We want to add a servo motor to the catalogue for the small machine builders and repair shops that buy our drives. It turns one horizontal axis of a machine tool or robot, so it doesn't have to hold a load with the power off. Figure on 2,000 a year. It has to give 10.4 Nm at standstill in a 40 °C room, 36 Nm for a few seconds, and run up to 4000 rpm. The drive has a 300 V link and gives 24.5 A amplitude continuously, 85 A for seconds. It wants single-turn absolute sine/cosine feedback with an RS-485 line, and supplies 8 V for it.

The motor hangs on its front face. That has a 110 j6 register, 3.5 mm high, and four 11 mm holes on a 165 mm circle. Some adapters use four M8 threads on a 130 mm circle instead. The shaft end is 24 k6 x 50 with an M8 centre thread. Most customers clamp on a plain hub, a few want an 8 mm key, and I'd like one shaft to serve both. Belts pull with up to 1000 N at the middle of the shaft end, with 300 N along the shaft either way. The bearings should last 20,000 hours at an average of 3000 rpm.

Behind the mounting face there is room for 450 mm of length and 155 mm of width. On the connector side it may rise 140 mm above the shaft axis. Keep it under 26 kg so one person can fit it with a hoist strap. It lives among coolant, swarf and gearbox oil, so IP65, and nobody will clean a filter. Existing cable sets end in a MIL-C-5015 shell 22 power plug and a twelve-pin M23 signal plug. The power cable should leave toward the shaft, and customers must be able to replace a damaged power contact.

# The design

## What the axis asks for

The hard numbers are 10.4 Nm at standstill without forced air, 4000 rpm from a 300 V link, and 1000 N on an overhung shaft. A horizontal axis needs no holding brake, so there is none.

The front bearing's middle lies 23 mm behind the mounting face and the rear one's 312.5 mm, a span of 289.5 mm. The belt pulls 48 mm ahead of the front bearing, which carries 1000 × 337.5 / 289.5 = 1166 N, plus about 40 N of rotor weight.

## Main choices

| Choice | Taken | Alternative | Why the alternative loses |
|---|---|---|---|
| Torque | direct, six poles | smaller motor with 3:1 gears | it must turn at 12,000 rpm, and adds backlash and oil |
| Magnets | ferrite arcs | neodymium | shorter, but the length is available; ferrite does not rust and resists demagnetising better when hot |
| Cooling | closed housing and flange | fan | swarf clogs it |
| Housing | extrusion | casting | 1° of draft over 298 mm leaves 5.2 mm a side to bore away |
| Encoder | on a flexible arm | bolted rigidly | shaft run-out would load its bearings |
| Connector box | split at 45° | flat top lid | a rear wall would stand behind the contacts |

## Torque from iron, copper and ferrite

The stack is 195 mm long with an 84 mm bore. The banded rotor is 82.6 mm across, which leaves 0.7 mm of gap a side. Standstill torque needs a shear of 10.4 / (2π × 0.0417² × 0.195) = 4.9 kPa in the gap, modest enough for ferrite.

There are 18 slots and nine coils of 20 turns, each of four 1 mm wires in hand. I estimate 0.44 Nm per ampere of amplitude hot, so 10.4 Nm takes 23.6 A of the drive's 24.5 A. That is 16.7 A rms through 3.14 mm² of copper, or 5.3 A/mm². The loss is about 220 W. At an estimated 4.3 W/K through flange and skin, the housing rises 51 K, to about 91 °C.

Cold, the constant rises to about 0.52 Nm/A, and the back-voltage at 4000 rpm is 419 × 0.52 / 1.5 × 1.73 = 251 V between lines. With the winding's own drop I expect 275 V, so the 300 V link is nearly used up.

Six core rings carry the magnets. Pips turn each ring 3.33° from the last, one sixth of a slot pitch, against cogging. At 4000 rpm each 43.5 g magnet pulls outward with 283 N. The 0.3 mm glass bandage then carries 6 × 283 / 2π = 270 N over 9.75 mm², or 28 MPa.

The stator is 0.2 mm larger than its 125 mm bore. Aluminium outgrows iron there by 0.0014 mm a kelvin, so about 0.1 mm of grip is left at 90 °C. That stretches the 6.5 mm wall to 56 MPa and presses with 5.8 MPa, which at a friction of 0.1 holds about 2,800 Nm against the 36 Nm peak. No pin is needed.

## Shaft and bearings under the belt

A high-capacity 6206 (23.3 kN) in front takes thrust both ways. A 6205 at the rear floats, because a hot housing outgrows the shaft by about 0.2 mm over the span. A wave washer preloads it with 100 N.

A steady outward pull adds to that preload: P = 0.56 × 1206 + 2.0 × 400 = 1475 N. Life is (23,300 / 1475)³ = 3940 million turns, or 21,900 hours at 3000 rpm.

The shaft end is weakest at the keyway's inner end. Taking only the 20 mm left under the keyway, 20 Nm of bending and 36 Nm of torque give 25 and 23 MPa, or 47 MPa combined. Tripled for the keyway's sharp corners that is 141 MPa, and C45 endures about 250 MPa in reversed bending, so it carries the load.

The keyway is cut in every shaft. A filler key, its crown 0.25 mm under the seat, closes it for plain hubs. For a keyed end the filler is left out.

## Keeping coolant out

- A 30 x 52 x 7 lip seal faces the gearbox. Its shaft track is hardened.
- O-rings seal both housing spigots and the encoder housing.
- Flat FKM gaskets seal the box, its lid, both sockets and the rear lid.
- Box, box lid and power socket bear on metal lands that stop their 1 mm gaskets at 0.8 mm. The lands and bare screw seats also carry the earth.

## Pieces at 2,000 a year

| Piece | Material | Process | What it asks of the shape |
|---|---|---|---|
| Front flange, rear shield, encoder housing | aluminium A356 | gravity die cast, machined | draft, ribs, stock on the seats |
| Housing | aluminium 6063-T6 | extruded, bored, tapped | one constant section |
| Connector box, box lid, socket base | aluminium A380 | pressure die cast | thin drafted walls, cored holes |
| Shaft | steel C45 | turned, milled, hardened, ground | diameters stepping down both ways |
| Filler key | steel C45 | milled | chamfered underside |
| Core rings | sintered steel | pressed, sintered, bored | ribs and pips along the pressing direction |
| Rotor end plates | stainless steel 304 | laser cut, bored, tapped | flat |
| Bearing keeper, encoder lid | structural steel S355 | laser cut; keeper zinc plated, lid painted | flat |
| Torque arm | stainless spring steel 301 | laser cut | flat |
| Rating plate | aluminium 5052-H32 | laser cut, anodised | flat |
| Slot liners, wedges, phase separators | PET laminate, class F | cut and hot formed | constant thickness |
| Gaskets | rubber FKM | die cut | flat |
| Feedback board | FR4 | etched, populated | round, three screws |

Laminations come as six interlocked packs stamped to our drawing. Bearings, seal, encoder, sockets, magnets, wire, warning sign and screws are bought.

## Two cables, two rooms

Power enters a box on top. Three 4 mm² leads drop through a grommet to the rear end turns. The leading pin goes to an earth screw on a bare housing seat, and two thin wires reach three thermistors in series. With the lid off, contacts push into the rubber insert from behind and come out the same way.

The box has a square screw pattern, so it can also face sideways. Facing rearward, its plug would lie over the signal plug.

Signal wires stay in the encoder housing. They run from the M23 socket through a small protection board to the encoder.

## Assembly and service

1. Wind and impregnate the stator, then lower the housing over it at 200 °C.
2. Shrink end plates and core rings on the shaft; glue, band, magnetise and balance.
3. Fit bearing and keeper in the flange, press in the rotor and add the circlip.
4. Guide the rotor into the stator, screw on the flange, then fit the rear bearing, shield and shaft seal.
5. Fit the connector box, encoder, board, signal socket, lids, rating plate and warning sign.

The encoder comes out from the rear without disturbing the rotor.

## Check against the brief

| Target | Verdict |
|---|---|
| 10.4 Nm at standstill, 40 °C | to be tested, with the rotor held where one phase carries the full amplitude; estimate 23.6 A of 24.5 A |
| 36 Nm peak | to be tested; 0.44 × 85 = 37 Nm before saturation |
| 4000 rpm on 300 V | to be tested; estimate 275 V |
| Feedback and 8 V supply | feedback met by the chosen encoder; supply to be tested with the longest cable, as the encoder needs 7 V |
| Both hole circles, shaft end | met: four 11 mm holes on 165 mm, four M8 on 130 mm; end 24.002 to 24.015 mm x 50 with M8 |
| 110 j6 register | met, 109.991 to 110.013 mm; the lathe holds 0.023 mm and j6 allows 0.022 mm, so every register is gauged, at the cost of a few scrapped flanges |
| Plain or keyed hub, one shaft | met |
| 1000 N and 300 N, 20,000 h at 3000 rpm | rating life met by calculation, 21,900 h; grease life to be tested |
| 450 mm behind the face | met, 401.5 mm |
| 155 mm wide | met, 140.7 mm over the rating plate's rivets |
| 140 mm above the axis | met by the motor, 125.3 mm; to be tested with the signal plug and its cable, which have 68 mm above the socket's mouth. If they need more, the socket must be angled |
| Under 26 kg | met, 23 kg |
| IP65 | to be tested |
| No filter to clean | met |
| Plugs, cable direction, contact replacement | direction and replacement met; shell 22 and twelve-pin M23 as asked, but contact layout, keying and wiring must be compared with an existing cable set |
| 2,000 a year | met by the processes chosen; not costed |

Trade-offs and open points:

- The housing is too hot to touch at full load. A hot-surface warning sign beside the rating plate says so, and the manual tells the machine builder to mount the motor out of reach or guard it without shutting off the air. Whether your customers' machines allow that is still to be asked.
- Iron loss lowers the continuous torque at speed.
- Constant running at 4000 rpm with a steady outward pull cuts bearing life to about 16,400 hours.
- The box lid has two screws, and its lower edge lies 36 mm from their line. The rear lid's gasket is squeezed least midway between its four screws. Both come first in the sealing test; a lid that leaks needs more screws.

design.py (build123d, millimetres) builds the pieces and their assembly, and ends with product, the parts list, where each made piece names the folder of its shop programs. Its other words: bodies: what moves as one, the first standing still; joins: how the copies of a body hold; joints: a tree, each at 0 in the pose drawn; cables: drawn only; order: each copy with the way it comes from, and how far; show: about six seconds of the product at work; stands: false if it is held, hung or bolted down; mounted: what a wall, door or bench holds; part_of: the larger machine; in_place: wound, tied or threaded where it sits; carries: the load of its use; yearly: how many are made in a year; spec: the ratings, loads, sizes and flows of such a product; drives: what moves each axis; tolerances: datums, sizes and fits that matter, by piece. Part 1 of 3:

FILE: design.py
"""AC servo motor, frame 090, length C: 140 mm flange, 4000 rpm, 10.4 N m, six poles, no brake."""

import math

from build123d import *


# Round pieces have their axis along z, with y up. Names that end in _AT are distances behind the flange face.
AXIS_HEIGHT = 70
LEAD_IN = 0.5
CAST_STOCK, DIE_STOCK = 1.5, 0.5  # machining stock on gravity and pressure die castings
CAST_DRAFT, DIE_DRAFT, CORE_DRAFT, CAST_R, DIE_R = 2, 1, 1.5, 1.5, 0.6
GASKET_T, GASKET_FITTED, GASKET_PLAY, BOND_SPOT = 1, 0.8, 0.3, 0.3  # BOND_SPOT: depth of the bare seats that carry the earth
CLEARANCE = {3: 3.4, 4: 4.5, 5: 5.5, 6: 6.6}  # ISO 273, medium
PITCH = {3: 0.5, 4: 0.7, 5: 0.8, 6: 1, 8: 1.25}
CAP_HEAD = {3: (5.5, 2.5), 4: (7, 3), 5: (8.5, 4), 6: (10, 5)}  # ISO 4762: head and key
DRILL_POINT = 140

# Front flange: IEC 60072 FF165 hole circle, pilot 110 j6
FLANGE_W, FLANGE_T, FLANGE_R, FLANGE_PARTING, RIM_DRAFT = 140, 16, 13, 8, 3
PILOT_D, PILOT_H = 110, 3.5
MOUNT_CIRCLE, MOUNT_D = 165, 11
JACK_CIRCLE, JACK_THREAD, JACK_DEPTH = 130, 8, 10
RECESS_D, RECESS_FLOOR_D, RECESS_AT = 104, 101, 7
LEDGE_D, LEDGE_AT, LEDGE_FROM, LEDGE_ARC = 97, -1, 255, 100
NOSE_D, NOSE_ROOT_D, NOSE_AT = 58, 61, 3
FIXTURE_CIRCLE, FIXTURE_D, FIXTURE_DEPTH, FIXTURE_ANGLE = 68, 5, 5, 60
TIE_THREAD, TIE_LENGTH, TIE_NEAR, TIE_FAR = 6, 20, 35, 61
TIE_SINK_D, TIE_SINK = 14, 9
TIE_DEPTH = 16
FRONT_HUB_D, FRONT_POCKET_AT, FRONT_RIBS, RIB_T = 86, 14, 6, 5
THROAT_D, RELIEF_D, RELIEF = 46, 55, 1
SPIGOT_D, SPIGOT_L, SPIGOT_BORE, SPIGOT_PLAY = 126, 7, 114, 0.08
CORD, GROOVE_W, GROOVE_DEPTH, GROOVE_LAND = 2, 2.8, 1.5, 2  # O-ring grooves
SPIGOT_RING, FACE_RING = 122, 85  # O-ring bores
DOWEL_D, DOWEL_L, DOWEL_IN, DOWEL_SLIP, DOWEL_XY = 3, 8, 5, 3.1, (54, 40.5)
DOWEL_PRESS = 0.02

# Housing
HOUSING_W, HOUSING_L, HOUSING_FACE, CORNER_R, EDGE_R = 138, 298, 90, 9, 0.5
FLUTES, FLUTE_W, FLUTE_FIRST, FLUTE_PITCH, FLUTE_DEPTH = 3, 3.5, 29.5, 6, 3
EXTRUDED_BORE, STATOR_BORE, SPIGOT_SEAT, UNDERCUT, UNDERCUT_L = 122, 125, 7.5, 0.4, 3
WINDOW_D, WINDOW_X, WINDOW_SINK_D, WINDOW_SINK = 20, 8, 27, 5.5  # lead window, from the middle of the connector box
GROMMET_T, GROMMET_BORE, GROMMET_OD, GROMMET_LIP = 3, 15, 25, 2
EARTH_THREAD, EARTH_LENGTH, EARTH_XY, EARTH_SEAT_W = 5, 10, (-9.5, 8.5), 10  # clear of the box in each quarter turn
LOCK_WASHER_ID, LOCK_WASHER_OD, LOCK_WASHER_T = 5.1, 8.8, 1.6  # DIN 7980
PLATE_L, PLATE_H, PLATE_T, PLATE_R, PLATE_AT, RIVET_SPAN, RIVET_HOLE = 77, 40, 0.5, 1, 68.5, 71, 2.3
RIVET_D, RIVET_L, RIVET_HEAD_D, RIVET_HEAD_H = 2, 4, 3.5, 1.2  # ISO 8746
RIVET_DEPTH = 4.5
SIGN_W, SIGN_T, SIGN_R, SIGN_AT = 50, 0.2, 3, 140  # hot-surface sign, on the flat between the flutes

# Rear shield
SHIELD_AT = FLANGE_T + HOUSING_L
SHIELD_T, SHIELD_L, SHIELD_BOSS_D, SEAT_D, SEAT_Z, SPOT_D, SPOT_DEPTH = 5.5, 18, 129, 12.5, 9, 10.5, 1
REAR_HUB_D, REAR_HUB_L, REAR_STEP_D, REAR_STEP_Z, REAR_POCKET_Z, REAR_RIBS = 66, 11, 84, 4, 11, 4
REGISTER_D, REGISTER_H, SHAFT_WAY_D = 40, 3, 26
CREEP_GROOVE_W, CREEP_GROOVE_DEPTH = 2.6, 1.7  # for the O-ring round the floating bearing

# Encoder housing, clocked toward the far side
CAN_AT, CAN_CLOCK = SHIELD_AT + SHIELD_L, -12
CAN_D, CAN_L, CAN_STEP_Z, CAN_STEP, CAN_DRAFT = 95, 64, 48, 0.3, 0.8
CAN_BORE, CAN_FLOOR, CAN_STOCK = 86, 4, 1
EAR_CIRCLE, EAR_D, EAR_R, EAR_ANGLE, CAN_LID_D, CAN_LID_T = 97, 7.5, 1, 69, 93, 3
SMALL_THREAD, SMALL_DEPTH = 3, 6.5
CAN_LID_SCREW, BUTTON_D, BUTTON_H, BUTTON_KEY = 8, 5.7, 1.65, 2  # ISO 7380
PAD_W, PAD_H = 38, 51
PAD_Z = CAN_STEP_Z - PAD_W / 2
PAD_HOLE = 16
FLOOR_CIRCLE, FLOOR_ANGLES, FLOOR_THREAD, FLOOR_SCREW, FLOOR_DEPTH = 72, (60, 120, 240, 300), 4, 12, 9.5
CAN_DOWEL_XY = (0, -30)
POST_D, ARM_POST_Z, BOARD_POST_Z, BOARD_CIRCLE, BOARD_ANGLE = 7, 10.5, 48, 76, 30

# Signal socket: M23 x 1, twelve pins
BASE_W, BASE_T, BASE_R, BASE_HOLES, BASE_H, CONE_D, CONE_TOP_D = 37, 2.5, 3.5, 30, 11.2, 25, 22.5
BASE_SCREW, BASE_BORE = 8, 19
SIGNAL_D, SIGNAL_H, SIGNAL_MOUTH = 23, 9.5, 20.6
SIGNAL_THREAD, SIGNAL_PITCH, SIGNAL_NECK, SIGNAL_INSERT_D = 18, 1, 6, 15.4
SIGNAL_PIN_D, SIGNAL_PIN_TIP, SIGNAL_PIN_TAIL, SIGNAL_RINGS = 1.2, 8, 10, ((6.2, 9), (2.3, 3))

# Connector box: x along the motor, z up from its foot
BOX_AT, FOOT_W, FOOT_T, FOOT_R, FOOT_HOLES, FOOT_THREAD = 283, 50, 4, 4.5, 41, 4
FOOT_SCREW, FOOT_DEPTH, FOOT_SPOT_D = 12, 8.6, 7.5
FOOT_LAND, NECK_LAND = 25.8, 20.2  # from the middle to the corner lands that stop the gaskets' squeeze
BOX_W, BOX_CORNER, BOX_H, SCOOP_LAND, SCOOP_IN, SCOOP_R = 44, 9.5, 55.5, 2.5, 1, 5
SEAM_X, SEAM_ANGLE, SOCKET_Z = -4.5, 45, 33.5  # the seam crosses the socket's axis at SEAM_X
NECK_X, NECK_BACK_X, NECK_W, NECK_R, THROAT_W = -38.5, -28.5, 41, 4, 31
BOX_WALL, BOX_LANE, BOX_LANE_END, NECK_BORE, NECK_BORE_L, NECK_DEPTH = 3, 29, 0, 32, 6, 7
WAY_W, WAY_H, WAY_R, WAY_L, WAY_LIP = 25.5, 34.5, 10, 24, 1.5  # the leads' way through the neck
LID_EDGE, LID_CHAMFER, LID_H, LID_LAND, LID_DRAFT = 1, 9, 20.5, 1.5, 2
LID_SCREW_Y, LID_SEAT, LID_POCKET_W, LID_BLEND = 18, 10, 7, 2
LID_WALL, LID_SCREW, LID_SPOT_D, LID_STOP_W, LID_STOP_Y = 2.5, 16, 6, 9, 16.5
LID_BOSS_W, LID_CORNER_FILL = 16.5, 2  # inside the lid: they carry the gasket round its notches and past the box's hollowed front corners

# Power socket: MIL-C-5015 shell 22, thread 1 3/8-18 UNEF
POWER_W, POWER_T, POWER_HOLES, POWER_D, POWER_L, POWER_MOUTH, POWER_DEPTH = 41, 3, 31.8, 35, 17.5, 32, 15
POWER_PITCH, POWER_TURNS, POWER_ROOT_D = 25.4 / 18, 9, 33.6
POWER_BACK_D, POWER_BACK_L, POWER_INSERT_D, POWER_SCREW = 31, 6, 28, 10
POWER_PIN_D, POWER_PIN_TIP, EARTH_PIN_TIP, POWER_PIN_R, POWER_PINS, EARTH_PIN_ANGLE = 2.4, 15, 18, 8.3, 7, -77
BARREL_D, BARREL_END, PIN_COLLAR_D, PIN_COLLAR_L, SHROUD_D, SHROUD_END = 4, 10, 4.6, 1.5, 23, 15  # crimp barrels and the insert round them
SENSOR_PINS, SENSOR_BARREL_D, SENSOR_BARREL_L = (6, 5), 2, 5  # the thermistors' two contacts, with a reduced crimp barrel
BEAD_H, BEAD_W = 0.3, 1.5  # what keeps inserts and signal pins in

# Shaft: end 24 k6 x 50 to DIN 748, centre hole DIN 332 DS M8, keyway DIN 6885
END_D, END_L, END_CHAMFER = 24, 50, 1
END_OVER = 0.01  # ground to the middle of k6
CENTRE_THREAD, CENTRE_DEPTH, CENTRE_MOUTH, CENTRE_BORE, CENTRE_BORE_L = 8, 19, 12.2, 8.4, 6
KEY_W, KEY_L, KEY_DEPTH, KEY_AT, KEY_ANGLE, KEY_PRESS = 8, 40, 4, -25, 142, 0.02
KEY_SUNK = 0.25  # the filler key's crown stays under the ground seat, so that a hub passes over it
SEAL_D, SEAL_OD, SEAL_W, SEAL_ROOM = 30, 52, 7, 0.5
FRONT_BEARING, FRONT_BEARING_AT = (30, 62, 16, 11.1), 15  # 6206 of the high-capacity series: bore, outside, width, ball
REAR_BEARING, REAR_BEARING_AT = (25, 52, 15, 8), 305  # 6205
BALL_PLAY, BEARING_SEAL_T, BEARING_SEAL_SUNK = 0.05, 1, 0.3
BEARING_PRESS, BEARING_SLIP, TRACK_PLAY = 0.01, 0.02, 0.04  # journals k5, floating seat G6, seal track
CORE_PRESS = 0.04
CLIP_T, CLIP_GROOVE_D, CLIP_SLOT, CLIP_B, CLIP_LUG, CLIP_GAP, CLIP_HOLE = 1.5, 28.6, 1.6, 3.5, 5, 4.2, 2  # DIN 471
WAVE_OD, WAVE_ID, WAVE_T, WAVE_H = 51.6, 43.5, 0.6, 2.4
CORE_BORE, COLLAR_D, COLLAR_L, WAIST_D, TAIL_D, TAIL_END_AT = 36, 42, 8, 31, 20, 334
TAPER_D, TAPER, TAPER_L, TAPER_THREAD, TAPER_THREAD_DEPTH, TAPER_SCREW = 9.25, 0.1, 12, 5, 24, 50  # 1:10 encoder taper
KEEPER_D, KEEPER_BORE, KEEPER_T, KEEPER_CIRCLE, KEEPER_THREAD, KEEPER_SCREW, KEEPER_DEPTH = 86, 54, 3, 74, 4, 12, 10.5
KEEPER_NIP = 0.15  # the outer ring stands this proud of the hub, so the keeper clamps it

# Stator
STACK_AT, SHEET_T, SHEETS, PACKS = 64, 0.5, 390, 6
STACK_L = SHEETS * SHEET_T
PACK_L = STACK_L / PACKS
STATOR_ID, SLOTS, TOOTH_W, MOUTH_W = 84, 18, 5.5, 2.5
SHRINK_FIT = 0.2  # the aluminium bore gains 0.0014 a kelvin on the iron, so it grips up to 160 C
SLOT_TOP, SLOT_FLOOR, SLOT_R, WELDS, WELD_R = 43.2, 56, 0.6, 6, 1.5
LINER_T, LINER_PLAY, LINER_OUT, WEDGE_T, WEDGE_LEG, WEDGE_R = 0.25, 0.04, 3, 0.5, 5, 0.8
COIL_SPAN, HEAD_OUTER, HEAD_INNER, HEAD_T, HEAD_R = 3, 54.2, 46.3, 7.4, 2.5
LEG_L, HEAD_GAP, HEAD_L = 9, 11, 25  # from the stack's face: where the legs have spread, and the end turns begin and end
TURNS, IN_HAND, WIRE_D = 20, 4, 1
PAPER_WRAP, LACE_ANGLE, LACE_ROOM, LACE_W, LACE_T = 120, 9, 2, 1.2, 0.4
SENSOR_D, SENSOR_L = 3, 10  # thermistor

# Rotor
CORE_D, POLES, CORE_RING_COUNT, POLE_RIB_W, POLE_RIB_H = 66, 6, 6, 3.1, 1.5
CORE_L, SKEW = STACK_L / CORE_RING_COUNT, 360 / SLOTS / CORE_RING_COUNT
PIP_CIRCLE, PIP_D, PIP_H, PIP_DRAFT, PIP_PLAY, PIP_ROOM = 51, 6, 2, 10, 0.1, 7
MAGNET_D, MAGNET_L, MAGNET_ARC, GLUE_GAP, BANDAGE_T = 82, 32.2, 54, 0.1, 0.3
END_PLATE_T, BALANCE_CIRCLE, BALANCE_COUNT, BALANCE_THREAD, BALANCE_L, BALANCE_KEY = 6, 68, 12, 6, 5, 3

# Feedback
ARM_T, ARM_CIRCLE, ARM_INNER_CIRCLE, ARM_TAB_D, ARM_SCREW = 0.5, 66, 38, 8, 5
ARM_LINK_W, ARM_WINDOW, ARM_SIDE_W, ARM_BAR_W, ARM_BORE, ARM_FOOT_H, ARM_R = 1.5, 42, 7, 26, 18, 6, 0.8
ENCODER_AT = CAN_AT + ARM_POST_Z + ARM_T
ENCODER_D, ENCODER_L, ENCODER_BOSS_D, ENCODER_BOSS_L, ENCODER_HUB_D, ENCODER_SEAT_Z = 58, 32, 7, 2, 14, 19
BOARD_D, BOARD_T, BOARD_HOLE, BOARD_WINDOW, BOARD_WINDOW_Y, BOARD_NOTCH_Y, BOARD_SCREW = 84, 1.6, 3.2, 20, -3, 33, 6
HEADER_W, HEADER_L, HEADER_H, HEADER_WALL, HEADER_YS, WAYS, WAY_PITCH, WAY_Z = 20, 9.4, 6.4, 0.5, (26, -20), 8, 2, 2.5  # Molex DuraClik
PLUG_W, PLUG_IN, PLUG_OUT, PLUG_BARB = 17.8, 4.5, 2.4, 0.3
LUG_HOLE, LUG_W, LUG_T, LUG_L, LUG_TUBE, LUG_BORE, LUG_BARREL = 5.3, 8.5, 1.7, 20, 4.8, 3.1, 7


def tan(degrees):
    return math.tan(math.radians(degrees))


def polar(radius, degrees):
    return radius * math.cos(math.radians(degrees)), radius * math.sin(math.radians(degrees))


def ring_of(circle, count, start=0):
    return [polar(circle / 2, start + 360 * k / count) for k in range(count)]


def square_of(side):
    return [(sx * side / 2, sy * side / 2) for sx, sy in ((1, 1), (-1, 1), (-1, -1), (1, -1))]


def quarter_turns(points):
    """The points, and their copies turned by 90, 180 and 270 degrees."""
    turns = [list(points)]
    for _ in range(3):
        turns.append([(-y, x, *rest) for x, y, *rest in turns[-1]])
    return [p for turn in turns for p in turn]


def bend(before, corner, after, radius):
    """Where an arc of that radius leaves the line into a corner, its middle, and where it joins the line out."""
    at, into, out = Vector(corner), (Vector(before) - Vector(corner)).normalized(), (Vector(after) - Vector(corner)).normalized()
    half = math.radians(into.get_angle(out)) / 2
    return at + into * radius / math.tan(half), at + (into + out).normalized() * (radius / math.sin(half) - radius), at + out * radius / math.tan(half)


def rounded_corners(corners):
    """For each corner of a closed outline: its point, or the three points of its arc."""
    points = [c[:2] for c in corners]
    return [bend(points[k - 1], points[k], points[(k + 1) % len(points)], c[2]) if len(c) == 3 else (Vector(c),) for k, c in enumerate(corners)]


def outline(corners, plane=Plane.XY):
    """A sketch through corners (x, y) or (x, y, radius)."""
    runs = rounded_corners(corners)
    edges = [Edge.make_three_point_arc(*run) for run in runs if len(run) == 3] + [Edge.make_line(runs[k - 1][-1], run[0]) for k, run in enumerate(runs)]
    with BuildSketch(plane) as sketch:
        make_face(edges)
    return sketch.sketch


def half_section(corners):
    """A sketch of (radius, z) corners, to be revolved about z."""
    return outline(corners, Plane.XZ)


def bore_section(wall):
    """The half section of the room inside a wall of (radius, z) corners."""
    return half_section([(0, wall[0][1]), *wall, (0, wall[-1][1])])


def inside_corners(part):
    """The sharp edges of a casting that point into the metal, and want a fillet."""
    beside = {}
    for face in part.faces():
        for edge in face.edges():
            beside.setdefault(edge, []).append(face.normal_at(edge @ 0.5))
    return ShapeList(edge for edge, ways in beside.items() if ways[0].get_angle(ways[-1]) > 25 and part.is_inside(edge @ 0.5 + (ways[0] - ways[-1]) * 0.05))


def drill_depth(thread, depth):
    return depth + 2 * PITCH[thread]


def blind_hole(d, depth, thread=0, thread_depth=0):
    """A drilled hole with its point, from z = 0 downward; with a thread, tapped to thread_depth."""
    mouth = [(thread / 2, 0), (thread / 2, -thread_depth), (d / 2, -thread_depth)] if thread else [(d / 2, 0)]
    with BuildPart() as hole:
        revolve(half_section([(0, 0), *mouth, (d / 2, -depth), (0, -depth - d / 2 / tan(DRILL_POINT / 2))]), Axis.Z)
    return hole.part


def tapped_hole(thread, depth):
    return blind_hole(thread - PITCH[thread], drill_depth(thread, depth), thread, depth)


def facing_down(z):
    return Location((0, 0, z), (180, 0, 0))


def from_below(points, z):
    return [Pos(x, y) * facing_down(z) for x, y in points]


def from_above(points, z):
    return [Pos(x, y, z) for x, y in points]


TIE_HOLES = quarter_turns([(TIE_FAR, TIE_NEAR), (TIE_NEAR, TIE_FAR)])
MOUNT_HOLES, JACK_HOLES = ring_of(MOUNT_CIRCLE, 4, 45), ring_of(JACK_CIRCLE, 4, 45)
FIXTURE_HOLES, KEEPER_HOLES = ring_of(FIXTURE_CIRCLE, 3, FIXTURE_ANGLE), ring_of(KEEPER_CIRCLE, 4, 45)
EAR_HOLES, BALANCE_HOLES, PIPS = ring_of(EAR_CIRCLE, 4, EAR_ANGLE), ring_of(BALANCE_CIRCLE, BALANCE_COUNT, 180 / BALANCE_COUNT), ring_of(PIP_CIRCLE, 2)
ARM_HOLES, ENCODER_HOLES = ring_of(ARM_CIRCLE, 2), ring_of(ARM_INNER_CIRCLE, 2, 90)
BOARD_HOLES = ring_of(BOARD_CIRCLE, 3, BOARD_ANGLE)
FLOOR_HOLES = [polar(FLOOR_CIRCLE / 2, a) for a in FLOOR_ANGLES]
SHIELD_HOLES = [polar(FLOOR_CIRCLE / 2, a + CAN_CLOCK) for a in FLOOR_ANGLES]
SHIELD_DOWEL_XY = polar(-CAN_DOWEL_XY[1], CAN_CLOCK - 90)
DOWEL_OUT, REAR_DOWEL_XY = DOWEL_L - DOWEL_IN, (-DOWEL_XY[0], DOWEL_XY[1])
KEEPER_AT = FRONT_BEARING_AT + FRONT_BEARING[2]
FRONT_HUB_AT = KEEPER_AT - KEEPER_NIP
SPIGOT_R = (SPIGOT_D - SPIGOT_PLAY) / 2
GROOVE_R = SPIGOT_D / 2 - GROOVE_DEPTH
FAR = 120  # beyond every piece's outline


def spigot_wall(face, way):
    """The turned spigot on a joint face, from its end to the face; way is +1 if it points to +z."""
    end = face + way * SPIGOT_L
    return [(SPIGOT_R - LEAD_IN, end), (SPIGOT_R, end - way * LEAD_IN), (SPIGOT_R, face)]


def spigot_groove(face, way):
    near, far = face + way * GROOVE_LAND, face + way * (GROOVE_LAND + GROOVE_W)
    return [(GROOVE_R, near), (SPIGOT_D / 2, near), (SPIGOT_D / 2, far), (GROOVE_R, far)]


# ---------------------------------------------------------------- front flange

SEAL_SEAT = [(SEAL_OD / 2 + LEAD_IN / 2, NOSE_AT), (SEAL_OD / 2, NOSE_AT + 2 * LEAD_IN), (SEAL_OD / 2, NOSE_AT + SEAL_W + SEAL_ROOM), (THROAT_D / 2, NOSE_AT + SEAL_W + SEAL_ROOM)]
FRONT_SEAT = [(FRONT_BEARING[1] / 2 + LEAD_IN, FRONT_HUB_AT), (FRONT_BEARING[1] / 2, FRONT_HUB_AT - LEAD_IN), (FRONT_BEARING[1] / 2, FRONT_BEARING_AT),
              (RELIEF_D / 2, FRONT_BEARING_AT), (RELIEF_D / 2, FRONT_BEARING_AT - RELIEF), (THROAT_D / 2, FRONT_BEARING_AT - RELIEF)]
PILOT_WALL = [(PILOT_D / 2 - LEAD_IN, -PILOT_H), (PILOT_D / 2, LEAD_IN - PILOT_H), (PILOT_D / 2, 0)]


def flange_casting():
    """The front flange as it leaves the die."""
    s, lean = CAST_STOCK, LEAD_IN
    front, back, spigot_end, hub_end = -s, FLANGE_T + s, FLANGE_T + SPIGOT_L + s, FRONT_HUB_AT + s
    seat, throat, skirt = FRONT_BEARING[1] / 2 - s, THROAT_D / 2 - s, SPIGOT_D / 2 + 3 * s
    with BuildPart() as casting:
        with BuildSketch(Plane.XY.offset(FLANGE_PARTING), mode=Mode.PRIVATE) as plate:
            RectangleRounded(FLANGE_W, FLANGE_W, FLANGE_R)
        extrude(plate.sketch, back - FLANGE_PARTING, taper=RIM_DRAFT)
        extrude(plate.sketch, front - FLANGE_PARTING, taper=RIM_DRAFT)
        revolve(bore_section([(PILOT_D / 2 + s, -PILOT_H - s), (PILOT_D / 2 + s + lean, front, CAST_R), (skirt, front), (skirt, back), (SPIGOT_D / 2 + s + lean, back, CAST_R),
                              (SPIGOT_D / 2 + s, spigot_end), (FRONT_HUB_D / 2 + lean, spigot_end), (FRONT_HUB_D / 2, hub_end)]), Axis.Z)
        # dished recess round the seal nose, and the cored seats of seal and bearing
        revolve(bore_section([(RECESS_D / 2, -PILOT_H - s), (RECESS_FLOOR_D / 2, RECESS_AT, 2.5), (NOSE_ROOT_D / 2, RECESS_AT, CAST_R), (NOSE_D / 2, NOSE_AT, 1), (SEAL_OD / 2 - s, NOSE_AT),
                              (throat, FLANGE_PARTING), (throat + lean, FRONT_BEARING_AT + s), (seat - lean * 2, FRONT_BEARING_AT + s, 2), (seat, hub_end)]), Axis.Z, mode=Mode.SUBTRACT)
        ledge = half_section([(LEDGE_D / 2 + 1, LEDGE_AT, 1), (RECESS_D / 2 + 1, LEDGE_AT), (RECESS_D / 2 + 1, RECESS_AT + 1), (LEDGE_D / 2, RECESS_AT + 1)])
        ledge = revolve(ledge.rotate(Axis.Z, LEDGE_FROM), Axis.Z, LEDGE_ARC, mode=Mode.PRIVATE)
        for angle, side in ((LEDGE_FROM, 1), (LEDGE_FROM + LEDGE_ARC, -1)):  # drafted ends
            end = Plane((0, 0, RECESS_AT + 1), z_dir=(*polar(1, angle + 90 * side), tan(5 * CAST_DRAFT)))
            ledge = split(ledge, end, Keep.TOP, mode=Mode.PRIVATE)
        add(ledge)
        # ribbed pocket behind the plate
        revolve(half_section([(FRONT_HUB_D / 2 + lean, spigot_end), (FRONT_HUB_D / 2 + 2 * lean, FRONT_POCKET_AT, 3), (SPIGOT_BORE / 2 - lean, FRONT_POCKET_AT, 3), (SPIGOT_BORE / 2, spigot_end)]), Axis.Z, mode=Mode.SUBTRACT)
        with BuildSketch(Plane.XY.offset(FRONT_POCKET_AT - 1)):
            with PolarLocations((FRONT_HUB_D + SPIGOT_BORE) / 4, FRONT_RIBS):
                Rectangle((SPIGOT_BORE - FRONT_HUB_D) / 2 + RIB_T, RIB_T)
        extrude(amount=FLANGE_T + SPIGOT_L - FRONT_POCKET_AT - 1, taper=2 * CAST_DRAFT)
        fillet(inside_corners(casting.part).filter_by_position(Axis.Z, FRONT_POCKET_AT - 1, FAR), CAST_R)
    return casting.part


def make_front_flange():
    spigot_end = FLANGE_T + SPIGOT_L
    with BuildPart() as flange:
        add(flange_casting())
        # turned: pilot and face, spigot and joint face, hub face, seal and bearing seats
        revolve(half_section([(0, -FAR), (0, -PILOT_H), *PILOT_WALL, (FAR, 0), (FAR, -FAR)]), Axis.Z, mode=Mode.SUBTRACT)
        revolve(half_section([(0, FAR), (0, FRONT_HUB_AT), (SPIGOT_BORE / 2 - 2, FRONT_HUB_AT), (SPIGOT_BORE / 2 - 2, spigot_end), *spigot_wall(FLANGE_T, 1), (FAR, FLANGE_T), (FAR, FAR)]), Axis.Z, mode=Mode.SUBTRACT)
        revolve(half_section(spigot_groove(FLANGE_T, 1)), Axis.Z, mode=Mode.SUBTRACT)
        revolve(bore_section(SEAL_SEAT + FRONT_SEAT[::-1]), Axis.Z, mode=Mode.SUBTRACT)
        with Locations(*from_below(MOUNT_HOLES, 0)):
            Hole(MOUNT_D / 2)
        with Locations(*from_below(TIE_HOLES, 0)):
            CounterBoreHole(CLEARANCE[TIE_THREAD] / 2, TIE_SINK_D / 2, TIE_SINK)
        with Locations(*from_below(JACK_HOLES, 0)):
            add(tapped_hole(JACK_THREAD, JACK_DEPTH), mode=Mode.SUBTRACT)
        with Locations(*from_below(FIXTURE_HOLES, RECESS_AT)):
            add(blind_hole(FIXTURE_D, FIXTURE_DEPTH), mode=Mode.SUBTRACT)
        with Locations(*from_above(KEEPER_HOLES, FRONT_HUB_AT)):
            add(tapped_hole(KEEPER_THREAD, KEEPER_DEPTH), mode=Mode.SUBTRACT)
        with Locations((*DOWEL_XY, FLANGE_T)):
            add(blind_hole(DOWEL_SLIP, DOWEL_OUT + 1), mode=Mode.SUBTRACT)
    return flange.part


def make_bearing_keeper():
    with BuildPart() as keeper:
        with BuildSketch():
            Circle(KEEPER_D / 2)
            Circle(KEEPER_BORE / 2, mode=Mode.SUBTRACT)
            with Locations(*KEEPER_HOLES):
                Circle(CLEARANCE[KEEPER_THREAD] / 2, mode=Mode.SUBTRACT)
        extrude(amount=KEEPER_T)
    return keeper.part


# ---------------------------------------------------------------- housing


def housing_corners(fluted):
    """The section's outside: four flats, with or without their flutes, and four recessed corners."""
    w, e = HOUSING_W / 2, HOUSING_FACE / 2
    middles = [FLUTE_FIRST + k * FLUTE_PITCH for k in range(FLUTES)] if fluted else []
    side = [(w, -e, EDGE_R)]
    for m in sorted([*middles, *(-m for m in middles)]):
        side += [(w, m - FLUTE_W / 2, EDGE_R), (w - FLUTE_DEPTH, m - FLUTE_W / 2, EDGE_R), (w - FLUTE_DEPTH, m + FLUTE_W / 2, EDGE_R), (w, m + FLUTE_W / 2, EDGE_R)]
    return quarter_turns([*side, (w, e, EDGE_R), (e, e, CORNER_R)])


STACK_END_Z = STACK_AT + STACK_L - FLANGE_T
STATOR_RELIEF = [(STATOR_BORE / 2, STACK_END_Z - UNDERCUT_L), (STATOR_BORE / 2 + UNDERCUT, STACK_END_Z - UNDERCUT_L / 2), (STATOR_BORE / 2 + UNDERCUT, STACK_END_Z)]
HOUSING_FRONT_BORE = [(SPIGOT_D / 2 + LEAD_IN, 0), (SPIGOT_D / 2, 2 * LEAD_IN), (SPIGOT_D / 2, SPIGOT_SEAT), (STATOR_BORE / 2, SPIGOT_SEAT + 2 * LEAD_IN),
                      *STATOR_RELIEF, (EXTRUDED_BORE / 2, STACK_END_Z)]
HOUSING_REAR_BORE = [(SPIGOT_D / 2 + LEAD_IN, HOUSING_L), (SPIGOT_D / 2, HOUSING_L - 2 * LEAD_IN), (SPIGOT_D / 2, HOUSING_L - SPIGOT_SEAT), (EXTRUDED_BORE / 2, HOUSING_L - SPIGOT_SEAT)]
HOUSING_TOP = Plane((0, HOUSING_W / 2, BOX_AT - FLANGE_T), x_dir=(0, 0, 1), z_dir=(0, 1, 0))
HOUSING_SIDE = Plane((-HOUSING_W / 2, 0, PLATE_AT - FLANGE_T), x_dir=(0, 0, 1), z_dir=(-1, 0, 0))
RIVET_HOLES, EARTH_SEAT_END = ring_of(RIVET_SPAN, 2), (WINDOW_X - WINDOW_D / 2 + 2, EARTH_XY[1])


def make_housing():
    with BuildPart() as housing:
        extrude(outline(housing_corners(True)), HOUSING_L)
        revolve(bore_section(HOUSING_FRONT_BORE + HOUSING_REAR_BORE[::-1]), Axis.Z, mode=Mode.SUBTRACT)
        with Locations(*from_below(TIE_HOLES, 0), *from_above(TIE_HOLES, HOUSING_L)):
            add(tapped_hole(TIE_THREAD, TIE_DEPTH), mode=Mode.SUBTRACT)
        with Locations(*from_below([DOWEL_XY], 0), *from_above([REAR_DOWEL_XY], HOUSING_L)):
            add(blind_hole(DOWEL_D, DOWEL_IN + 1), mode=Mode.SUBTRACT)
        with Locations(HOUSING_TOP):
            with Locations(*square_of(FOOT_HOLES)):
                add(tapped_hole(FOOT_THREAD, FOOT_DEPTH), mode=Mode.SUBTRACT)
            with Locations((WINDOW_X, 0)):
                CounterBoreHole(WINDOW_D / 2, WINDOW_SINK_D / 2, WINDOW_SINK, WINDOW_D)
            with Locations(EARTH_XY):
                Hole(EARTH_THREAD / 2, WINDOW_D)
        with BuildSketch(HOUSING_TOP):  # bare seat for the earth lug
            SlotArc(Edge.make_line(EARTH_XY, EARTH_SEAT_END), EARTH_SEAT_W)
        extrude(amount=-BOND_SPOT, mode=Mode.SUBTRACT)
        with Locations(HOUSING_SIDE):
            with Locations(*RIVET_HOLES):
                add(blind_hole(RIVET_D, RIVET_DEPTH), mode=Mode.SUBTRACT)
    return housing.part


def make_rating_plate():
    with BuildPart() as plate:
        with BuildSketch():
            RectangleRounded(PLATE_L, PLATE_H, PLATE_R)
            with Locations(*RIVET_HOLES):
                Circle(RIVET_HOLE / 2, mode=Mode.SUBTRACT)
        extrude(amount=PLATE_T)
    return plate.part


def make_warning_sign():
    w, h = SIGN_W / 2, SIGN_W / 4 * tan(60)
    with BuildPart() as sign:
        extrude(outline([(-w, -h, SIGN_R), (w, -h, SIGN_R), (0, h, SIGN_R)]), SIGN_T, dir=(0, 0, 1))
    return sign.part


# ---------------------------------------------------------------- rear shield

WAVE_SEAT_Z = REAR_BEARING_AT + REAR_BEARING[2] + WAVE_H - SHIELD_AT
REAR_SEAT = [(REAR_BEARING[1] / 2 + 2 * LEAD_IN, -REAR_HUB_L), ((REAR_BEARING[1] + BEARING_SLIP) / 2, 2 * LEAD_IN - REAR_HUB_L), ((REAR_BEARING[1] + BEARING_SLIP) / 2, WAVE_SEAT_Z),
             (SHAFT_WAY_D / 2, WAVE_SEAT_Z), (SHAFT_WAY_D / 2, SHIELD_L + REGISTER_H)]
REGISTER_R = (REGISTER_D - SPIGOT_PLAY) / 2
REGISTER_WALL = [(REGISTER_R - LEAD_IN, SHIELD_L + REGISTER_H), (REGISTER_R, SHIELD_L + REGISTER_H - LEAD_IN), (REGISTER_R, SHIELD_L)]
FACE_GROOVE_R = (FACE_RING + CORD) / 2
CREEP_Z, CREEP_GROOVE_R = REAR_BEARING_AT + REAR_BEARING[2] / 2 - SHIELD_AT, REAR_BEARING[1] / 2 + CREEP_GROOVE_DEPTH


def shield_casting():
    """The rear shield as it leaves the die."""
    s, lean = CAST_STOCK, LEAD_IN
    spigot_end, hub_end, back, seat = -SPIGOT_L - s, -REAR_HUB_L - s, SHIELD_L + s, REAR_BEARING[1] / 2 - s
    skirt = SPIGOT_D / 2 + 2.5 * s
    with BuildPart() as casting:
        extrude(outline(housing_corners(False), Plane.XY.offset(-s)), s + SHIELD_T, taper=CAST_DRAFT)
        revolve(bore_section([(REAR_HUB_D / 2, hub_end), (REAR_HUB_D / 2 + lean, spigot_end), (SPIGOT_D / 2 + s, spigot_end), (SPIGOT_D / 2 + s + lean, -s, CAST_R), (skirt, -s), (skirt, SHIELD_T),
                              (SHIELD_BOSS_D / 2, SHIELD_T, CAST_R), (SHIELD_BOSS_D / 2 - lean, back), (REGISTER_D / 2 + s + lean, back, CAST_R), (REGISTER_D / 2 + s, back + REGISTER_H)]), Axis.Z)
        with BuildSketch(Plane.XY.offset(SHIELD_T)):  # seats for the screws' heads
            with Locations(*[Pos(x, y) * Rot(0, 0, math.degrees(math.atan2(y, x))) for x, y in TIE_HOLES]):
                Circle(SEAT_D / 2)
                Rectangle(SEAT_D, SEAT_D, align=(Align.MAX, Align.CENTER))
        extrude(amount=SEAT_Z + SPOT_DEPTH - SHIELD_T, taper=RIM_DRAFT)
        revolve(half_section([(REAR_HUB_D / 2 + lean, spigot_end), (REAR_HUB_D / 2 + 3 * lean, REAR_STEP_Z, 3), (REAR_STEP_D / 2, REAR_STEP_Z, 2), (REAR_STEP_D / 2 + lean, REAR_POCKET_Z, 3),
                              (SPIGOT_BORE / 2 - 2 * lean, REAR_POCKET_Z, 3), (SPIGOT_BORE / 2, spigot_end)]), Axis.Z, mode=Mode.SUBTRACT)
        revolve(bore_section([(seat, hub_end), (seat - 2 * lean, WAVE_SEAT_Z - s, 2), (SHAFT_WAY_D / 2 - s, WAVE_SEAT_Z - s), (SHAFT_WAY_D / 2 - s - 2 * lean, back + REGISTER_H)]), Axis.Z, mode=Mode.SUBTRACT)
        with BuildSketch(Plane.XY.offset(REAR_POCKET_Z + 1)):
            with PolarLocations((REAR_HUB_D + SPIGOT_BORE) / 4, REAR_RIBS, 45):
                Rectangle((SPIGOT_BORE - REAR_HUB_D) / 2 + RIB_T, RIB_T)
        extrude(amount=-REAR_POCKET_Z - 1, taper=2 * CAST_DRAFT)
        fillet(inside_corners(casting.part), CAST_R)
    return casting.part


def make_rear_shield():
    with BuildPart() as shield:
        add(shield_casting())
        # turned: hub face, spigot and joint face, bearing seat, rear face with the encoder housing's register
        revolve(half_section([(0, -FAR), (0, -REAR_HUB_L), (SPIGOT_BORE / 2 - 2, -REAR_HUB_L), (SPIGOT_BORE / 2 - 2, -SPIGOT_L), *spigot_wall(0, -1), (FAR, 0), (FAR, -FAR)]), Axis.Z, mode=Mode.SUBTRACT)
        revolve(half_section(spigot_groove(0, -1)), Axis.Z, mode=Mode.SUBTRACT)
        revolve(half_section([(0, FAR), (0, SHIELD_L + REGISTER_H), *REGISTER_WALL, (FAR, SHIELD_L), (FAR, FAR)]), Axis.Z, mode=Mode.SUBTRACT)
        revolve(bore_section(REAR_SEAT), Axis.Z, mode=Mode.SUBTRACT)
        with Locations((0, 0, CREEP_Z)):  # its O-ring keeps the outer ring from creeping round, and lets it slide
            Cylinder(CREEP_GROOVE_R, CREEP_GROOVE_W, mode=Mode.SUBTRACT)
        with BuildSketch(Plane.XY.offset(SHIELD_L)):
            Circle(FACE_GROOVE_R + GROOVE_W / 2)
            Circle(FACE_GROOVE_R - GROOVE_W / 2, mode=Mode.SUBTRACT)
        extrude(amount=-GROOVE_DEPTH, mode=Mode.SUBTRACT)
        with Locations(*from_above(TIE_HOLES, SEAT_Z + SPOT_DEPTH)):
            CounterBoreHole(CLEARANCE[TIE_THREAD] / 2, SPOT_D / 2, SPOT_DEPTH)
        with Locations(*from_above(SHIELD_HOLES, SHIELD_L)):
            add(tapped_hole(FLOOR_THREAD, FLOOR_DEPTH), mode=Mode.SUBTRACT)
        with Locations((*SHIELD_DOWEL_XY, SHIELD_L)):
            add(blind_hole(DOWEL_D, DOWEL_IN + 1), mode=Mode.SUBTRACT)
        with Locations(*from_below([REAR_DOWEL_XY], 0)):
            add(blind_hole(DOWEL_SLIP, DOWEL_OUT + 1), mode=Mode.SUBTRACT)
    return shield.part


# ---------------------------------------------------------------- encoder housing

PAD = Plane((0, PAD_H, PAD_Z), x_dir=(-1, 0, 0), z_dir=(0, 1, 0))
CAN_REGISTER = [(REGISTER_D / 2 + LEAD_IN, 0), (REGISTER_D / 2, LEAD_IN), (REGISTER_D / 2, CAN_FLOOR)]


def can_section(z, step=0, pad=False):
    """The outside at that height: a round with four ribs for the lid's screws, and the signal socket's pad."""
    lean = tan(CAN_DRAFT)
    r, rib = CAN_D / 2 - lean * z - step, EAR_D + 2 * lean * (CAN_STEP_Z - z) - 2 * step
    with BuildSketch(Plane.XY.offset(z)) as section:
        Circle(r)
        with PolarLocations(EAR_CIRCLE / 2 - EAR_D / 2, 4, EAR_ANGLE):
            SlotCenterToCenter(EAR_D, rib)
        if pad:
            with Locations((0, PAD_H + CAN_STOCK + lean * (CAN_STEP_Z - z))):
                Rectangle(PAD_W + 2 * lean * (CAN_STEP_Z - z), PAD_W / 2, align=(Align.CENTER, Align.MAX))
        fillet([v for v in section.vertices() if math.isclose(math.hypot(v.X, v.Y), r, abs_tol=0.001) and abs(v.Y) > 1], EAR_R)
    return section.sketch


def can_casting():
    """The encoder housing as it leaves the die."""
    s, end = CAN_STOCK, CAN_L + CAN_STOCK
    with BuildPart() as casting:
        extrude(can_section(-s, pad=True), CAN_STEP_Z + s, taper=CAN_DRAFT)
        extrude(can_section(CAN_STEP_Z, CAN_STEP), end - CAN_STEP_Z, taper=CAN_DRAFT)
        revolve(bore_section([(REGISTER_D / 2 - s - LEAD_IN, -s), (REGISTER_D / 2 - s, CAN_FLOOR), (CAN_BORE / 2 - tan(DIE_DRAFT) * CAN_L, CAN_FLOOR, CAST_R), (CAN_BORE / 2, end)]), Axis.Z, mode=Mode.SUBTRACT)
        for circle, count, angle, top in ((ARM_CIRCLE, 2, 0, ARM_POST_Z), (BOARD_CIRCLE, 3, BOARD_ANGLE, BOARD_POST_Z)):  # posts, tied to the wall
            width = POST_D + 2 * tan(DIE_DRAFT) * top
            with BuildSketch(Plane.XY.offset(CAN_FLOOR - 1)):
                with PolarLocations(circle / 2, count, angle):
                    Circle(width / 2)
                    Rectangle((CAN_BORE - circle) / 2 + 1.5, width, align=(Align.MIN, Align.CENTER))
            extrude(amount=top - CAN_FLOOR + 1, taper=DIE_DRAFT)
        fillet([e for e in inside_corners(casting.part) if math.hypot((e @ 0.5).X, (e @ 0.5).Y) < CAN_BORE / 2], CAST_R)
    return casting.part


def make_encoder_housing():
    with BuildPart() as can:
        add(can_casting())
        split(bisect_by=Plane.XY, keep=Keep.TOP)
        split(bisect_by=Plane.XY.offset(CAN_L), keep=Keep.BOTTOM)
        revolve(bore_section(CAN_REGISTER), Axis.Z, mode=Mode.SUBTRACT)
        with Locations(PAD):
            Box(CAN_D, 2 * CAN_L, CAN_FLOOR, align=(Align.CENTER, Align.CENTER, Align.MIN), mode=Mode.SUBTRACT)
            Hole(PAD_HOLE / 2, PAD_HOLE)
            with Locations(*square_of(BASE_HOLES)):
                add(tapped_hole(SMALL_THREAD, SMALL_DEPTH), mode=Mode.SUBTRACT)
        with Locations(*from_above(EAR_HOLES, CAN_L), *from_above(BOARD_HOLES, BOARD_POST_Z)):
            add(tapped_hole(SMALL_THREAD, SMALL_DEPTH), mode=Mode.SUBTRACT)
        with Locations(*from_below(ARM_HOLES, 0)):
            Hole(SMALL_THREAD / 2, ARM_POST_Z + 1)
        with Locations(*from_below(FLOOR_HOLES, 0)):
            Hole(CLEARANCE[FLOOR_THREAD] / 2, CAN_FLOOR + 1)
        with Locations(*from_below([CAN_DOWEL_XY], 0)):
            Hole(DOWEL_SLIP / 2, CAN_FLOOR + 1)
    return can.part


def can_lid_outline(opening=0):
    with BuildSketch() as lid:
        Circle(CAN_LID_D / 2)
        with PolarLocations(EAR_CIRCLE / 2 - EAR_D / 4, 4, EAR_ANGLE):
            SlotCenterToCenter(EAR_D / 2, EAR_D)
        with Locations(*EAR_HOLES):
            Circle(CLEARANCE[SMALL_THREAD] / 2, mode=Mode.SUBTRACT)
        if opening:
            Circle(opening / 2, mode=Mode.SUBTRACT)
    return lid.sketch


def make_encoder_lid():
    with BuildPart() as lid:
        extrude(can_lid_outline(), CAN_LID_T)
    return lid.part


def make_encoder_lid_gasket():
    with BuildPart() as gasket:
        extrude(can_lid_outline(CAN_BORE), GASKET_T)
    return gasket.part


def square_flange(width, corner, holes, screw, opening):
    """A square with round corners, four screw holes and a round opening."""
    with BuildSketch() as flat:
        RectangleRounded(width, width, corner)
        with Locations(*square_of(holes)):
            Circle(CLEARANCE[screw] / 2, mode=Mode.SUBTRACT)
        Circle(opening / 2, mode=Mode.SUBTRACT)
    return flat.sketch


BASE_CORE_D = SIGNAL_THREAD - SIGNAL_PITCH - 2 * DIE_STOCK


def base_casting():
    """The signal socket's base as it leaves the die."""
    with BuildPart() as casting:
        with BuildSketch():
            RectangleRounded(BASE_W, BASE_W, BASE_R)
        extrude(amount=BASE_T, taper=2 * DIE_DRAFT)
        revolve(bore_section([(CONE_D / 2 + 2, BASE_T), (CONE_D / 2, BASE_T, DIE_R), (CONE_TOP_D / 2, BASE_H)]), Axis.Z)
        revolve(bore_section([(BASE_BORE / 2, 0), (BASE_BORE / 2 - LEAD_IN, BASE_T), (BASE_CORE_D / 2, BASE_T + 1), (BASE_CORE_D / 2 - LEAD_IN, BASE_H)]), Axis.Z, mode=Mode.SUBTRACT)
    return casting.part


def make_socket_base():
    with BuildPart() as base:
        add(base_casting())
        with Locations((0, 0, BASE_H)):
            Hole(SIGNAL_THREAD / 2)
        with Locations(*from_above(square_of(BASE_HOLES), BASE_T)):
            Hole(CLEARANCE[SMALL_THREAD] / 2)
    return base.part


def make_base_gasket():
    with BuildPart() as gasket:
        extrude(square_flange(BASE_W, BASE_R, BASE_HOLES, SMALL_THREAD, BASE_BORE), GASKET_T)
    return gasket.part


def make_signal_gasket():
    with BuildPart() as gasket:
        with BuildSketch():
            Circle(CONE_TOP_D / 2)
            Circle(SIGNAL_THREAD / 2, mode=Mode.SUBTRACT)
        extrude(amount=GASKET_T)
    return gasket.part


# ---------------------------------------------------------------- connector box

SEAM = Plane((SEAM_X, 0, SOCKET_Z), x_dir=(1, 0, -tan(SEAM_ANGLE)), z_dir=(tan(SEAM_ANGLE), 0, 1))
LID_JOINT = SEAM.offset(GASKET_FITTED)
NECK_FACE = Plane((NECK_X, 0, SOCKET_Z), x_dir=(0, -1, 0), z_dir=(-1, 0, 0))
NECK_UNDER = SOCKET_Z - NECK_W / 2
NECK_BACK = Plane((NECK_BACK_X, 0, NECK_UNDER), z_dir=(1, 0, tan(DIE_DRAFT)))
LID_HOLES = [(0, LID_SCREW_Y), (0, -LID_SCREW_Y)]


def octagon(width, corner, radius):
    w = width / 2
    return quarter_turns([(w, w - corner, radius), (w - corner, w, radius)])


def scooped_octagon(width, corner, radius):
    """With each corner hollowed, above the foot's screws."""
    w = width / 2
    root, edge = w - corner / 2 - SCOOP_IN, (w - SCOOP_LAND, w - corner + SCOOP_LAND)
    return quarter_turns([(w, w - corner, radius), (*edge, radius), (root, root, SCOOP_R), (*edge[::-1], radius), (w - corner, w, radius)])


def between_lands(land):
    """What lies between a square joint's four corner lands, which begin that far from its middle."""
    with BuildSketch() as field:
        Rectangle(2 * land, 2 * land, rotation=45)
    return field.sketch


def box_room_corners():
    """The room inside the box in plan: narrow in front, where the lid's screws go into the walls."""
    w, lane, cut = BOX_W / 2 - BOX_WALL, BOX_LANE / 2, BOX_CORNER - BOX_WALL / 2
    side = [(w, w - cut), (w - cut, w), (BOX_LANE_END + w - lane, w), (BOX_LANE_END, lane), (cut - w - (w - lane), lane), (-w, w - cut)]
    return [(x, y, 2) for x, y in side + [(x, -y) for x, y in side[::-1]]]


def along_seam(corners, inset=0):
    """Corners in plan, as they lie on the slanted seam, drawn in by inset for the draft of the walls."""
    scale = 1 - 2 * inset / BOX_W
    return [((x * scale - SEAM_X) / math.cos(math.radians(SEAM_ANGLE)), y * scale, *rest) for x, y, *rest in corners]


def box_room():
    with BuildPart() as room:
        extrude(outline(box_room_corners(), Plane.XY.offset(-DIE_STOCK)), BOX_H, taper=CORE_DRAFT)
    return room.part


def neck_core():
    """What the slide forms: the power socket's seat, the way for its leads, and the starts of its four screw holes."""
    pin = (SMALL_THREAD - PITCH[SMALL_THREAD]) / 2
    with BuildPart() as core:
        with BuildSketch(NECK_FACE.offset(DIE_STOCK)):
            RectangleRounded(WAY_W, WAY_H, WAY_R)
        extrude(amount=-WAY_L, taper=2 * DIE_DRAFT)
        split(bisect_by=SEAM.offset(-WAY_LIP), keep=Keep.BOTTOM)
        with Locations(NECK_FACE):
            add(revolve(bore_section([(NECK_BORE / 2 + LEAD_IN / 2, DIE_STOCK), (NECK_BORE / 2, -NECK_BORE_L, DIE_R), (WAY_R, -NECK_BORE_L)]), Axis.Z, mode=Mode.PRIVATE))
            with Locations(*from_above(square_of(POWER_HOLES), DIE_STOCK + GASKET_FITTED)):
                Cone(pin, pin + NECK_DEPTH * tan(CORE_DRAFT), NECK_DEPTH, align=(Align.CENTER, Align.CENTER, Align.MAX))
    return core.part

def box_casting():
    """The connector box as it leaves the die."""
    s = DIE_STOCK
    with BuildPart() as neck:
        with BuildSketch(Plane.YZ.offset(NECK_BACK_X + 1)):
            with Locations((0, SOCKET_Z)):
                RectangleRounded(NECK_W + LEAD_IN, NECK_W + LEAD_IN, NECK_R)
        extrude(amount=NECK_X - GASKET_FITTED - s - NECK_BACK_X - 1, taper=DIE_DRAFT * 1.5)
        extrude(NECK_FACE.offset(s) * between_lands(NECK_LAND - s), GASKET_FITTED, taper=-5 * DIE_DRAFT, mode=Mode.SUBTRACT)
        split(bisect_by=NECK_BACK, keep=Keep.BOTTOM)
        with BuildSketch(Plane.XY.offset(NECK_UNDER - 1)):
            with Locations((NECK_BACK_X - 2, 0)):
                Rectangle(-NECK_BACK_X - BOX_CORNER - 2, THROAT_W + 1, align=(Align.MIN, Align.CENTER))
        extrude(amount=NECK_W - 1, taper=DIE_DRAFT)
        split(bisect_by=Plane((NECK_BACK_X, 0, NECK_UNDER), z_dir=(tan(1.5 * DIE_DRAFT), 0, 1)), keep=Keep.TOP)
    with BuildPart() as casting:
        with BuildSketch(Plane.XY.offset(-s)):
            RectangleRounded(FOOT_W, FOOT_W, FOOT_R)
        extrude(amount=FOOT_T + s, taper=2 * DIE_DRAFT)
        extrude(outline(scooped_octagon(BOX_W + 1, BOX_CORNER + 0.5, 2), Plane.XY.offset(FOOT_T)), BOX_H, taper=DIE_DRAFT)
        fillet(casting.faces().filter_by(Plane.XY).sort_by(Axis.Z)[1].inner_wires()[0].edges(), DIE_R)
        with BuildSketch(Plane.XY.offset(-s)):  # corner lands
            RectangleRounded(FOOT_W, FOOT_W, FOOT_R)
            add(between_lands(FOOT_LAND - s), mode=Mode.SUBTRACT)
        extrude(amount=-GASKET_FITTED, taper=5 * DIE_DRAFT)
        add(neck.part)
        split(bisect_by=SEAM.offset(s), keep=Keep.BOTTOM)
        add(box_room(), mode=Mode.SUBTRACT)
        add(neck_core(), mode=Mode.SUBTRACT)
    return casting.part


def make_connector_box():
    """Foot and neck bear metal on metal at their corners, so the screws stay tight whatever the gaskets do."""
    foot = Plane(facing_down(0))
    with BuildPart() as box:
        add(box_casting())
        split(bisect_by=SEAM, keep=Keep.BOTTOM)
        for face, land in ((foot, FOOT_LAND), (NECK_FACE, NECK_LAND)):  # milled: the lands, and the gasket's seat between them
            split(bisect_by=face.offset(GASKET_FITTED), keep=Keep.BOTTOM)
            extrude(face * between_lands(land), GASKET_FITTED, mode=Mode.SUBTRACT)
        with Locations(*from_above(square_of(FOOT_HOLES), FOOT_T)):
            CounterBoreHole(CLEARANCE[FOOT_THREAD] / 2, FOOT_SPOT_D / 2, BOND_SPOT, FOOT_T + 1)
        with Locations(NECK_FACE.offset(GASKET_FITTED)):
            with Locations(*square_of(POWER_HOLES)):
                add(tapped_hole(SMALL_THREAD, NECK_DEPTH + GASKET_FITTED), mode=Mode.SUBTRACT)
        with Locations(SEAM):
            with Locations(*LID_HOLES):
                add(tapped_hole(SMALL_THREAD, SMALL_DEPTH), mode=Mode.SUBTRACT)
    return box.part


def lid_rim_corners(inset=0, fill=0):
    """The lid's outline on the seam; its rear edge stops short, to leave a land. Fill cuts its two front corners further back."""
    rear, front = (along_seam(octagon(BOX_W - 2 * inset, BOX_CORNER - inset / 2 + more, 2)) for more in (0, fill))
    return [(u - LID_LAND, y, r) if u > 0 else corner for (u, y, r), corner in zip(rear, front)]


def lid_body(inset, fill=0):
    """The lid's outside, or the room that lies inset inside it, on its joint face."""
    w, r = BOX_W / 2, math.sqrt(0.5)
    faces = [((0, 0, BOX_H), (0, 0, 1)), ((w, 0, 0), (1, 0, 0))]  # roof and back, in the box's axes
    for side in (1, -1):  # roof chamfers and rear corners
        faces += [((0, side * w, BOX_H - LID_CHAMFER), (0, side * r, r)), ((w - BOX_CORNER, side * w, 0), (r, side * r, 0))]
    with BuildPart() as body:
        extrude(outline(lid_rim_corners(inset, fill)), LID_H - inset, taper=LID_DRAFT)
        for point, normal in faces:
            face = Plane(Vector(point) - Vector(normal) * inset, z_dir=normal)
            split(bisect_by=Plane(LID_JOINT.location.inverse() * face.location), keep=Keep.BOTTOM)
    return body.part


def lid_room():
    with BuildPart() as room:
        add(lid_body(LID_WALL, LID_CORNER_FILL))
        with BuildSketch(Plane.XY.offset(LID_H)):  # screw bosses
            with Locations(*[(0, y * (1 + LID_POCKET_W / 2 / LID_SCREW_Y)) for _, y in LID_HOLES]):
                SlotCenterToCenter(LID_POCKET_W, LID_BOSS_W, rotation=90)
        extrude(amount=-LID_H, taper=LID_DRAFT, mode=Mode.SUBTRACT)
    return room.part


def lid_screw_holes():
    """Cored from the joint face."""
    r, length = CLEARANCE[SMALL_THREAD] / 2, GASKET_FITTED + LID_SEAT + BOND_SPOT
    with BuildPart() as holes:
        with Locations(*from_above(LID_HOLES, -GASKET_FITTED)):
            Cone(r + length * tan(LID_DRAFT), r, length, align=(Align.CENTER, Align.CENTER, Align.MIN))
    return holes.part


def lid_stops(play=0):
    """The two lands on which the lid bears, round its screws."""
    with BuildSketch() as stops:
        with PolarLocations(LID_STOP_Y - play, 2, 90):
            Rectangle(BOX_W / 2 - LID_STOP_Y + 2 * play, LID_STOP_W + 2 * play, align=(Align.MIN, Align.CENTER))
    return stops.sketch


def lid_casting():
    """The lid as it leaves the die, with a pocket for each screw."""
    with BuildPart() as casting:
        add(lid_body(0))
        ridges = casting.edges().filter_by_position(Axis.Z, LID_H / 2, LID_H - 1).filter_by_position(Axis.Y, -LID_SCREW_Y, LID_SCREW_Y)
        fillet(ridges + casting.edges().group_by(Axis.Z)[-1], LID_BLEND)
        add(lid_room(), mode=Mode.SUBTRACT)
        extrude(lid_stops(), -GASKET_FITTED, taper=5 * DIE_DRAFT)
        with BuildSketch(Plane.XY.offset(LID_H)):
            with Locations(*[(0, y * (1 + LID_POCKET_W / 2 / LID_SCREW_Y)) for _, y in LID_HOLES]):
                SlotCenterToCenter(LID_POCKET_W, LID_POCKET_W + 1, rotation=90)
        extrude(amount=LID_SEAT + BOND_SPOT - LID_H, taper=LID_DRAFT, mode=Mode.SUBTRACT)
        add(lid_screw_holes(), mode=Mode.SUBTRACT)
    return casting.part


def make_box_lid():
    with BuildPart() as lid:
        add(lid_casting())
        with Locations(*from_above(LID_HOLES, LID_SEAT + BOND_SPOT)):  # bare seats for the screws' heads
            Hole(LID_SPOT_D / 2, BOND_SPOT)
    return lid.part


def make_box_lid_gasket():
    with BuildPart() as gasket:
        with BuildSketch():
            add(outline(lid_rim_corners()))
            add(outline(along_seam(box_room_corners(), LID_EDGE)), mode=Mode.SUBTRACT)
            add(lid_stops(GASKET_PLAY), mode=Mode.SUBTRACT)
        extrude(amount=GASKET_T)
    return gasket.part


def make_foot_gasket():
    with BuildPart() as gasket:
        with BuildSketch():
            Rectangle(FOOT_W, FOOT_W)
            add(between_lands(FOOT_LAND - GASKET_PLAY), mode=Mode.INTERSECT)
            add(outline(box_room_corners()), mode=Mode.SUBTRACT)
        extrude(amount=GASKET_T)
    return gasket.part


def make_socket_gasket():
    with BuildPart() as gasket:
        with BuildSketch():
            Rectangle(POWER_W, POWER_W)
            add(between_lands(NECK_LAND - GASKET_PLAY), mode=Mode.INTERSECT)
            Circle(NECK_BORE / 2, mode=Mode.SUBTRACT)
        extrude(amount=GASKET_T)
    return gasket.part


# ---------------------------------------------------------------- shaft and rotor

COLLAR_END_AT = STACK_AT - END_PLATE_T
CORE_END_AT = STACK_AT + STACK_L + END_PLATE_T + 2
REAR_SEAT_END_AT = REAR_BEARING_AT + REAR_BEARING[2] + 1
FRONT_JOURNAL_R, REAR_JOURNAL_R = (FRONT_BEARING[0] + BEARING_PRESS) / 2, (REAR_BEARING[0] + BEARING_PRESS) / 2
TRACK_R, CLIP_AT = (SEAL_D - TRACK_PLAY) / 2, FRONT_BEARING_AT - CLIP_SLOT  # the bearing slips over the seal's track without scoring it
END_R, CORE_SEAT_R, KEY_H = (END_D + END_OVER) / 2, (CORE_BORE + CORE_PRESS) / 2, KEY_DEPTH - KEY_SUNK
SHAFT_FRONT = [(END_R - END_CHAMFER, -END_L), (END_R, END_CHAMFER - END_L), (END_R, 0), (TRACK_R - LEAD_IN, 0), (TRACK_R, 3 * LEAD_IN), (TRACK_R, CLIP_AT),
               (FRONT_JOURNAL_R, FRONT_BEARING_AT), (FRONT_JOURNAL_R, KEEPER_AT), (CORE_BORE / 2, KEEPER_AT), (CORE_BORE / 2, COLLAR_END_AT - COLLAR_L), (COLLAR_D / 2, COLLAR_END_AT - COLLAR_L)]
SHAFT_REAR = [(TAIL_D / 2 - LEAD_IN, TAIL_END_AT), (TAIL_D / 2, TAIL_END_AT - LEAD_IN), (TAIL_D / 2, REAR_SEAT_END_AT), (REAR_JOURNAL_R - LEAD_IN, REAR_SEAT_END_AT),
              (REAR_JOURNAL_R, REAR_SEAT_END_AT - 2 * LEAD_IN), (REAR_JOURNAL_R, REAR_BEARING_AT), (WAIST_D / 2, REAR_BEARING_AT), (WAIST_D / 2, CORE_END_AT),
              (CORE_SEAT_R - LEAD_IN, CORE_END_AT), (CORE_SEAT_R, CORE_END_AT - 3 * LEAD_IN), (CORE_SEAT_R, COLLAR_END_AT), (COLLAR_D / 2, COLLAR_END_AT)]
TAPER_SOCKET = [(TAPER_D / 2, TAIL_END_AT), ((TAPER_D - TAPER * TAPER_L) / 2, TAIL_END_AT - TAPER_L)]
KEY_FLOOR = Plane((0, END_D / 2 - KEY_DEPTH, KEY_AT), x_dir=(0, 0, 1), z_dir=(0, 1, 0))
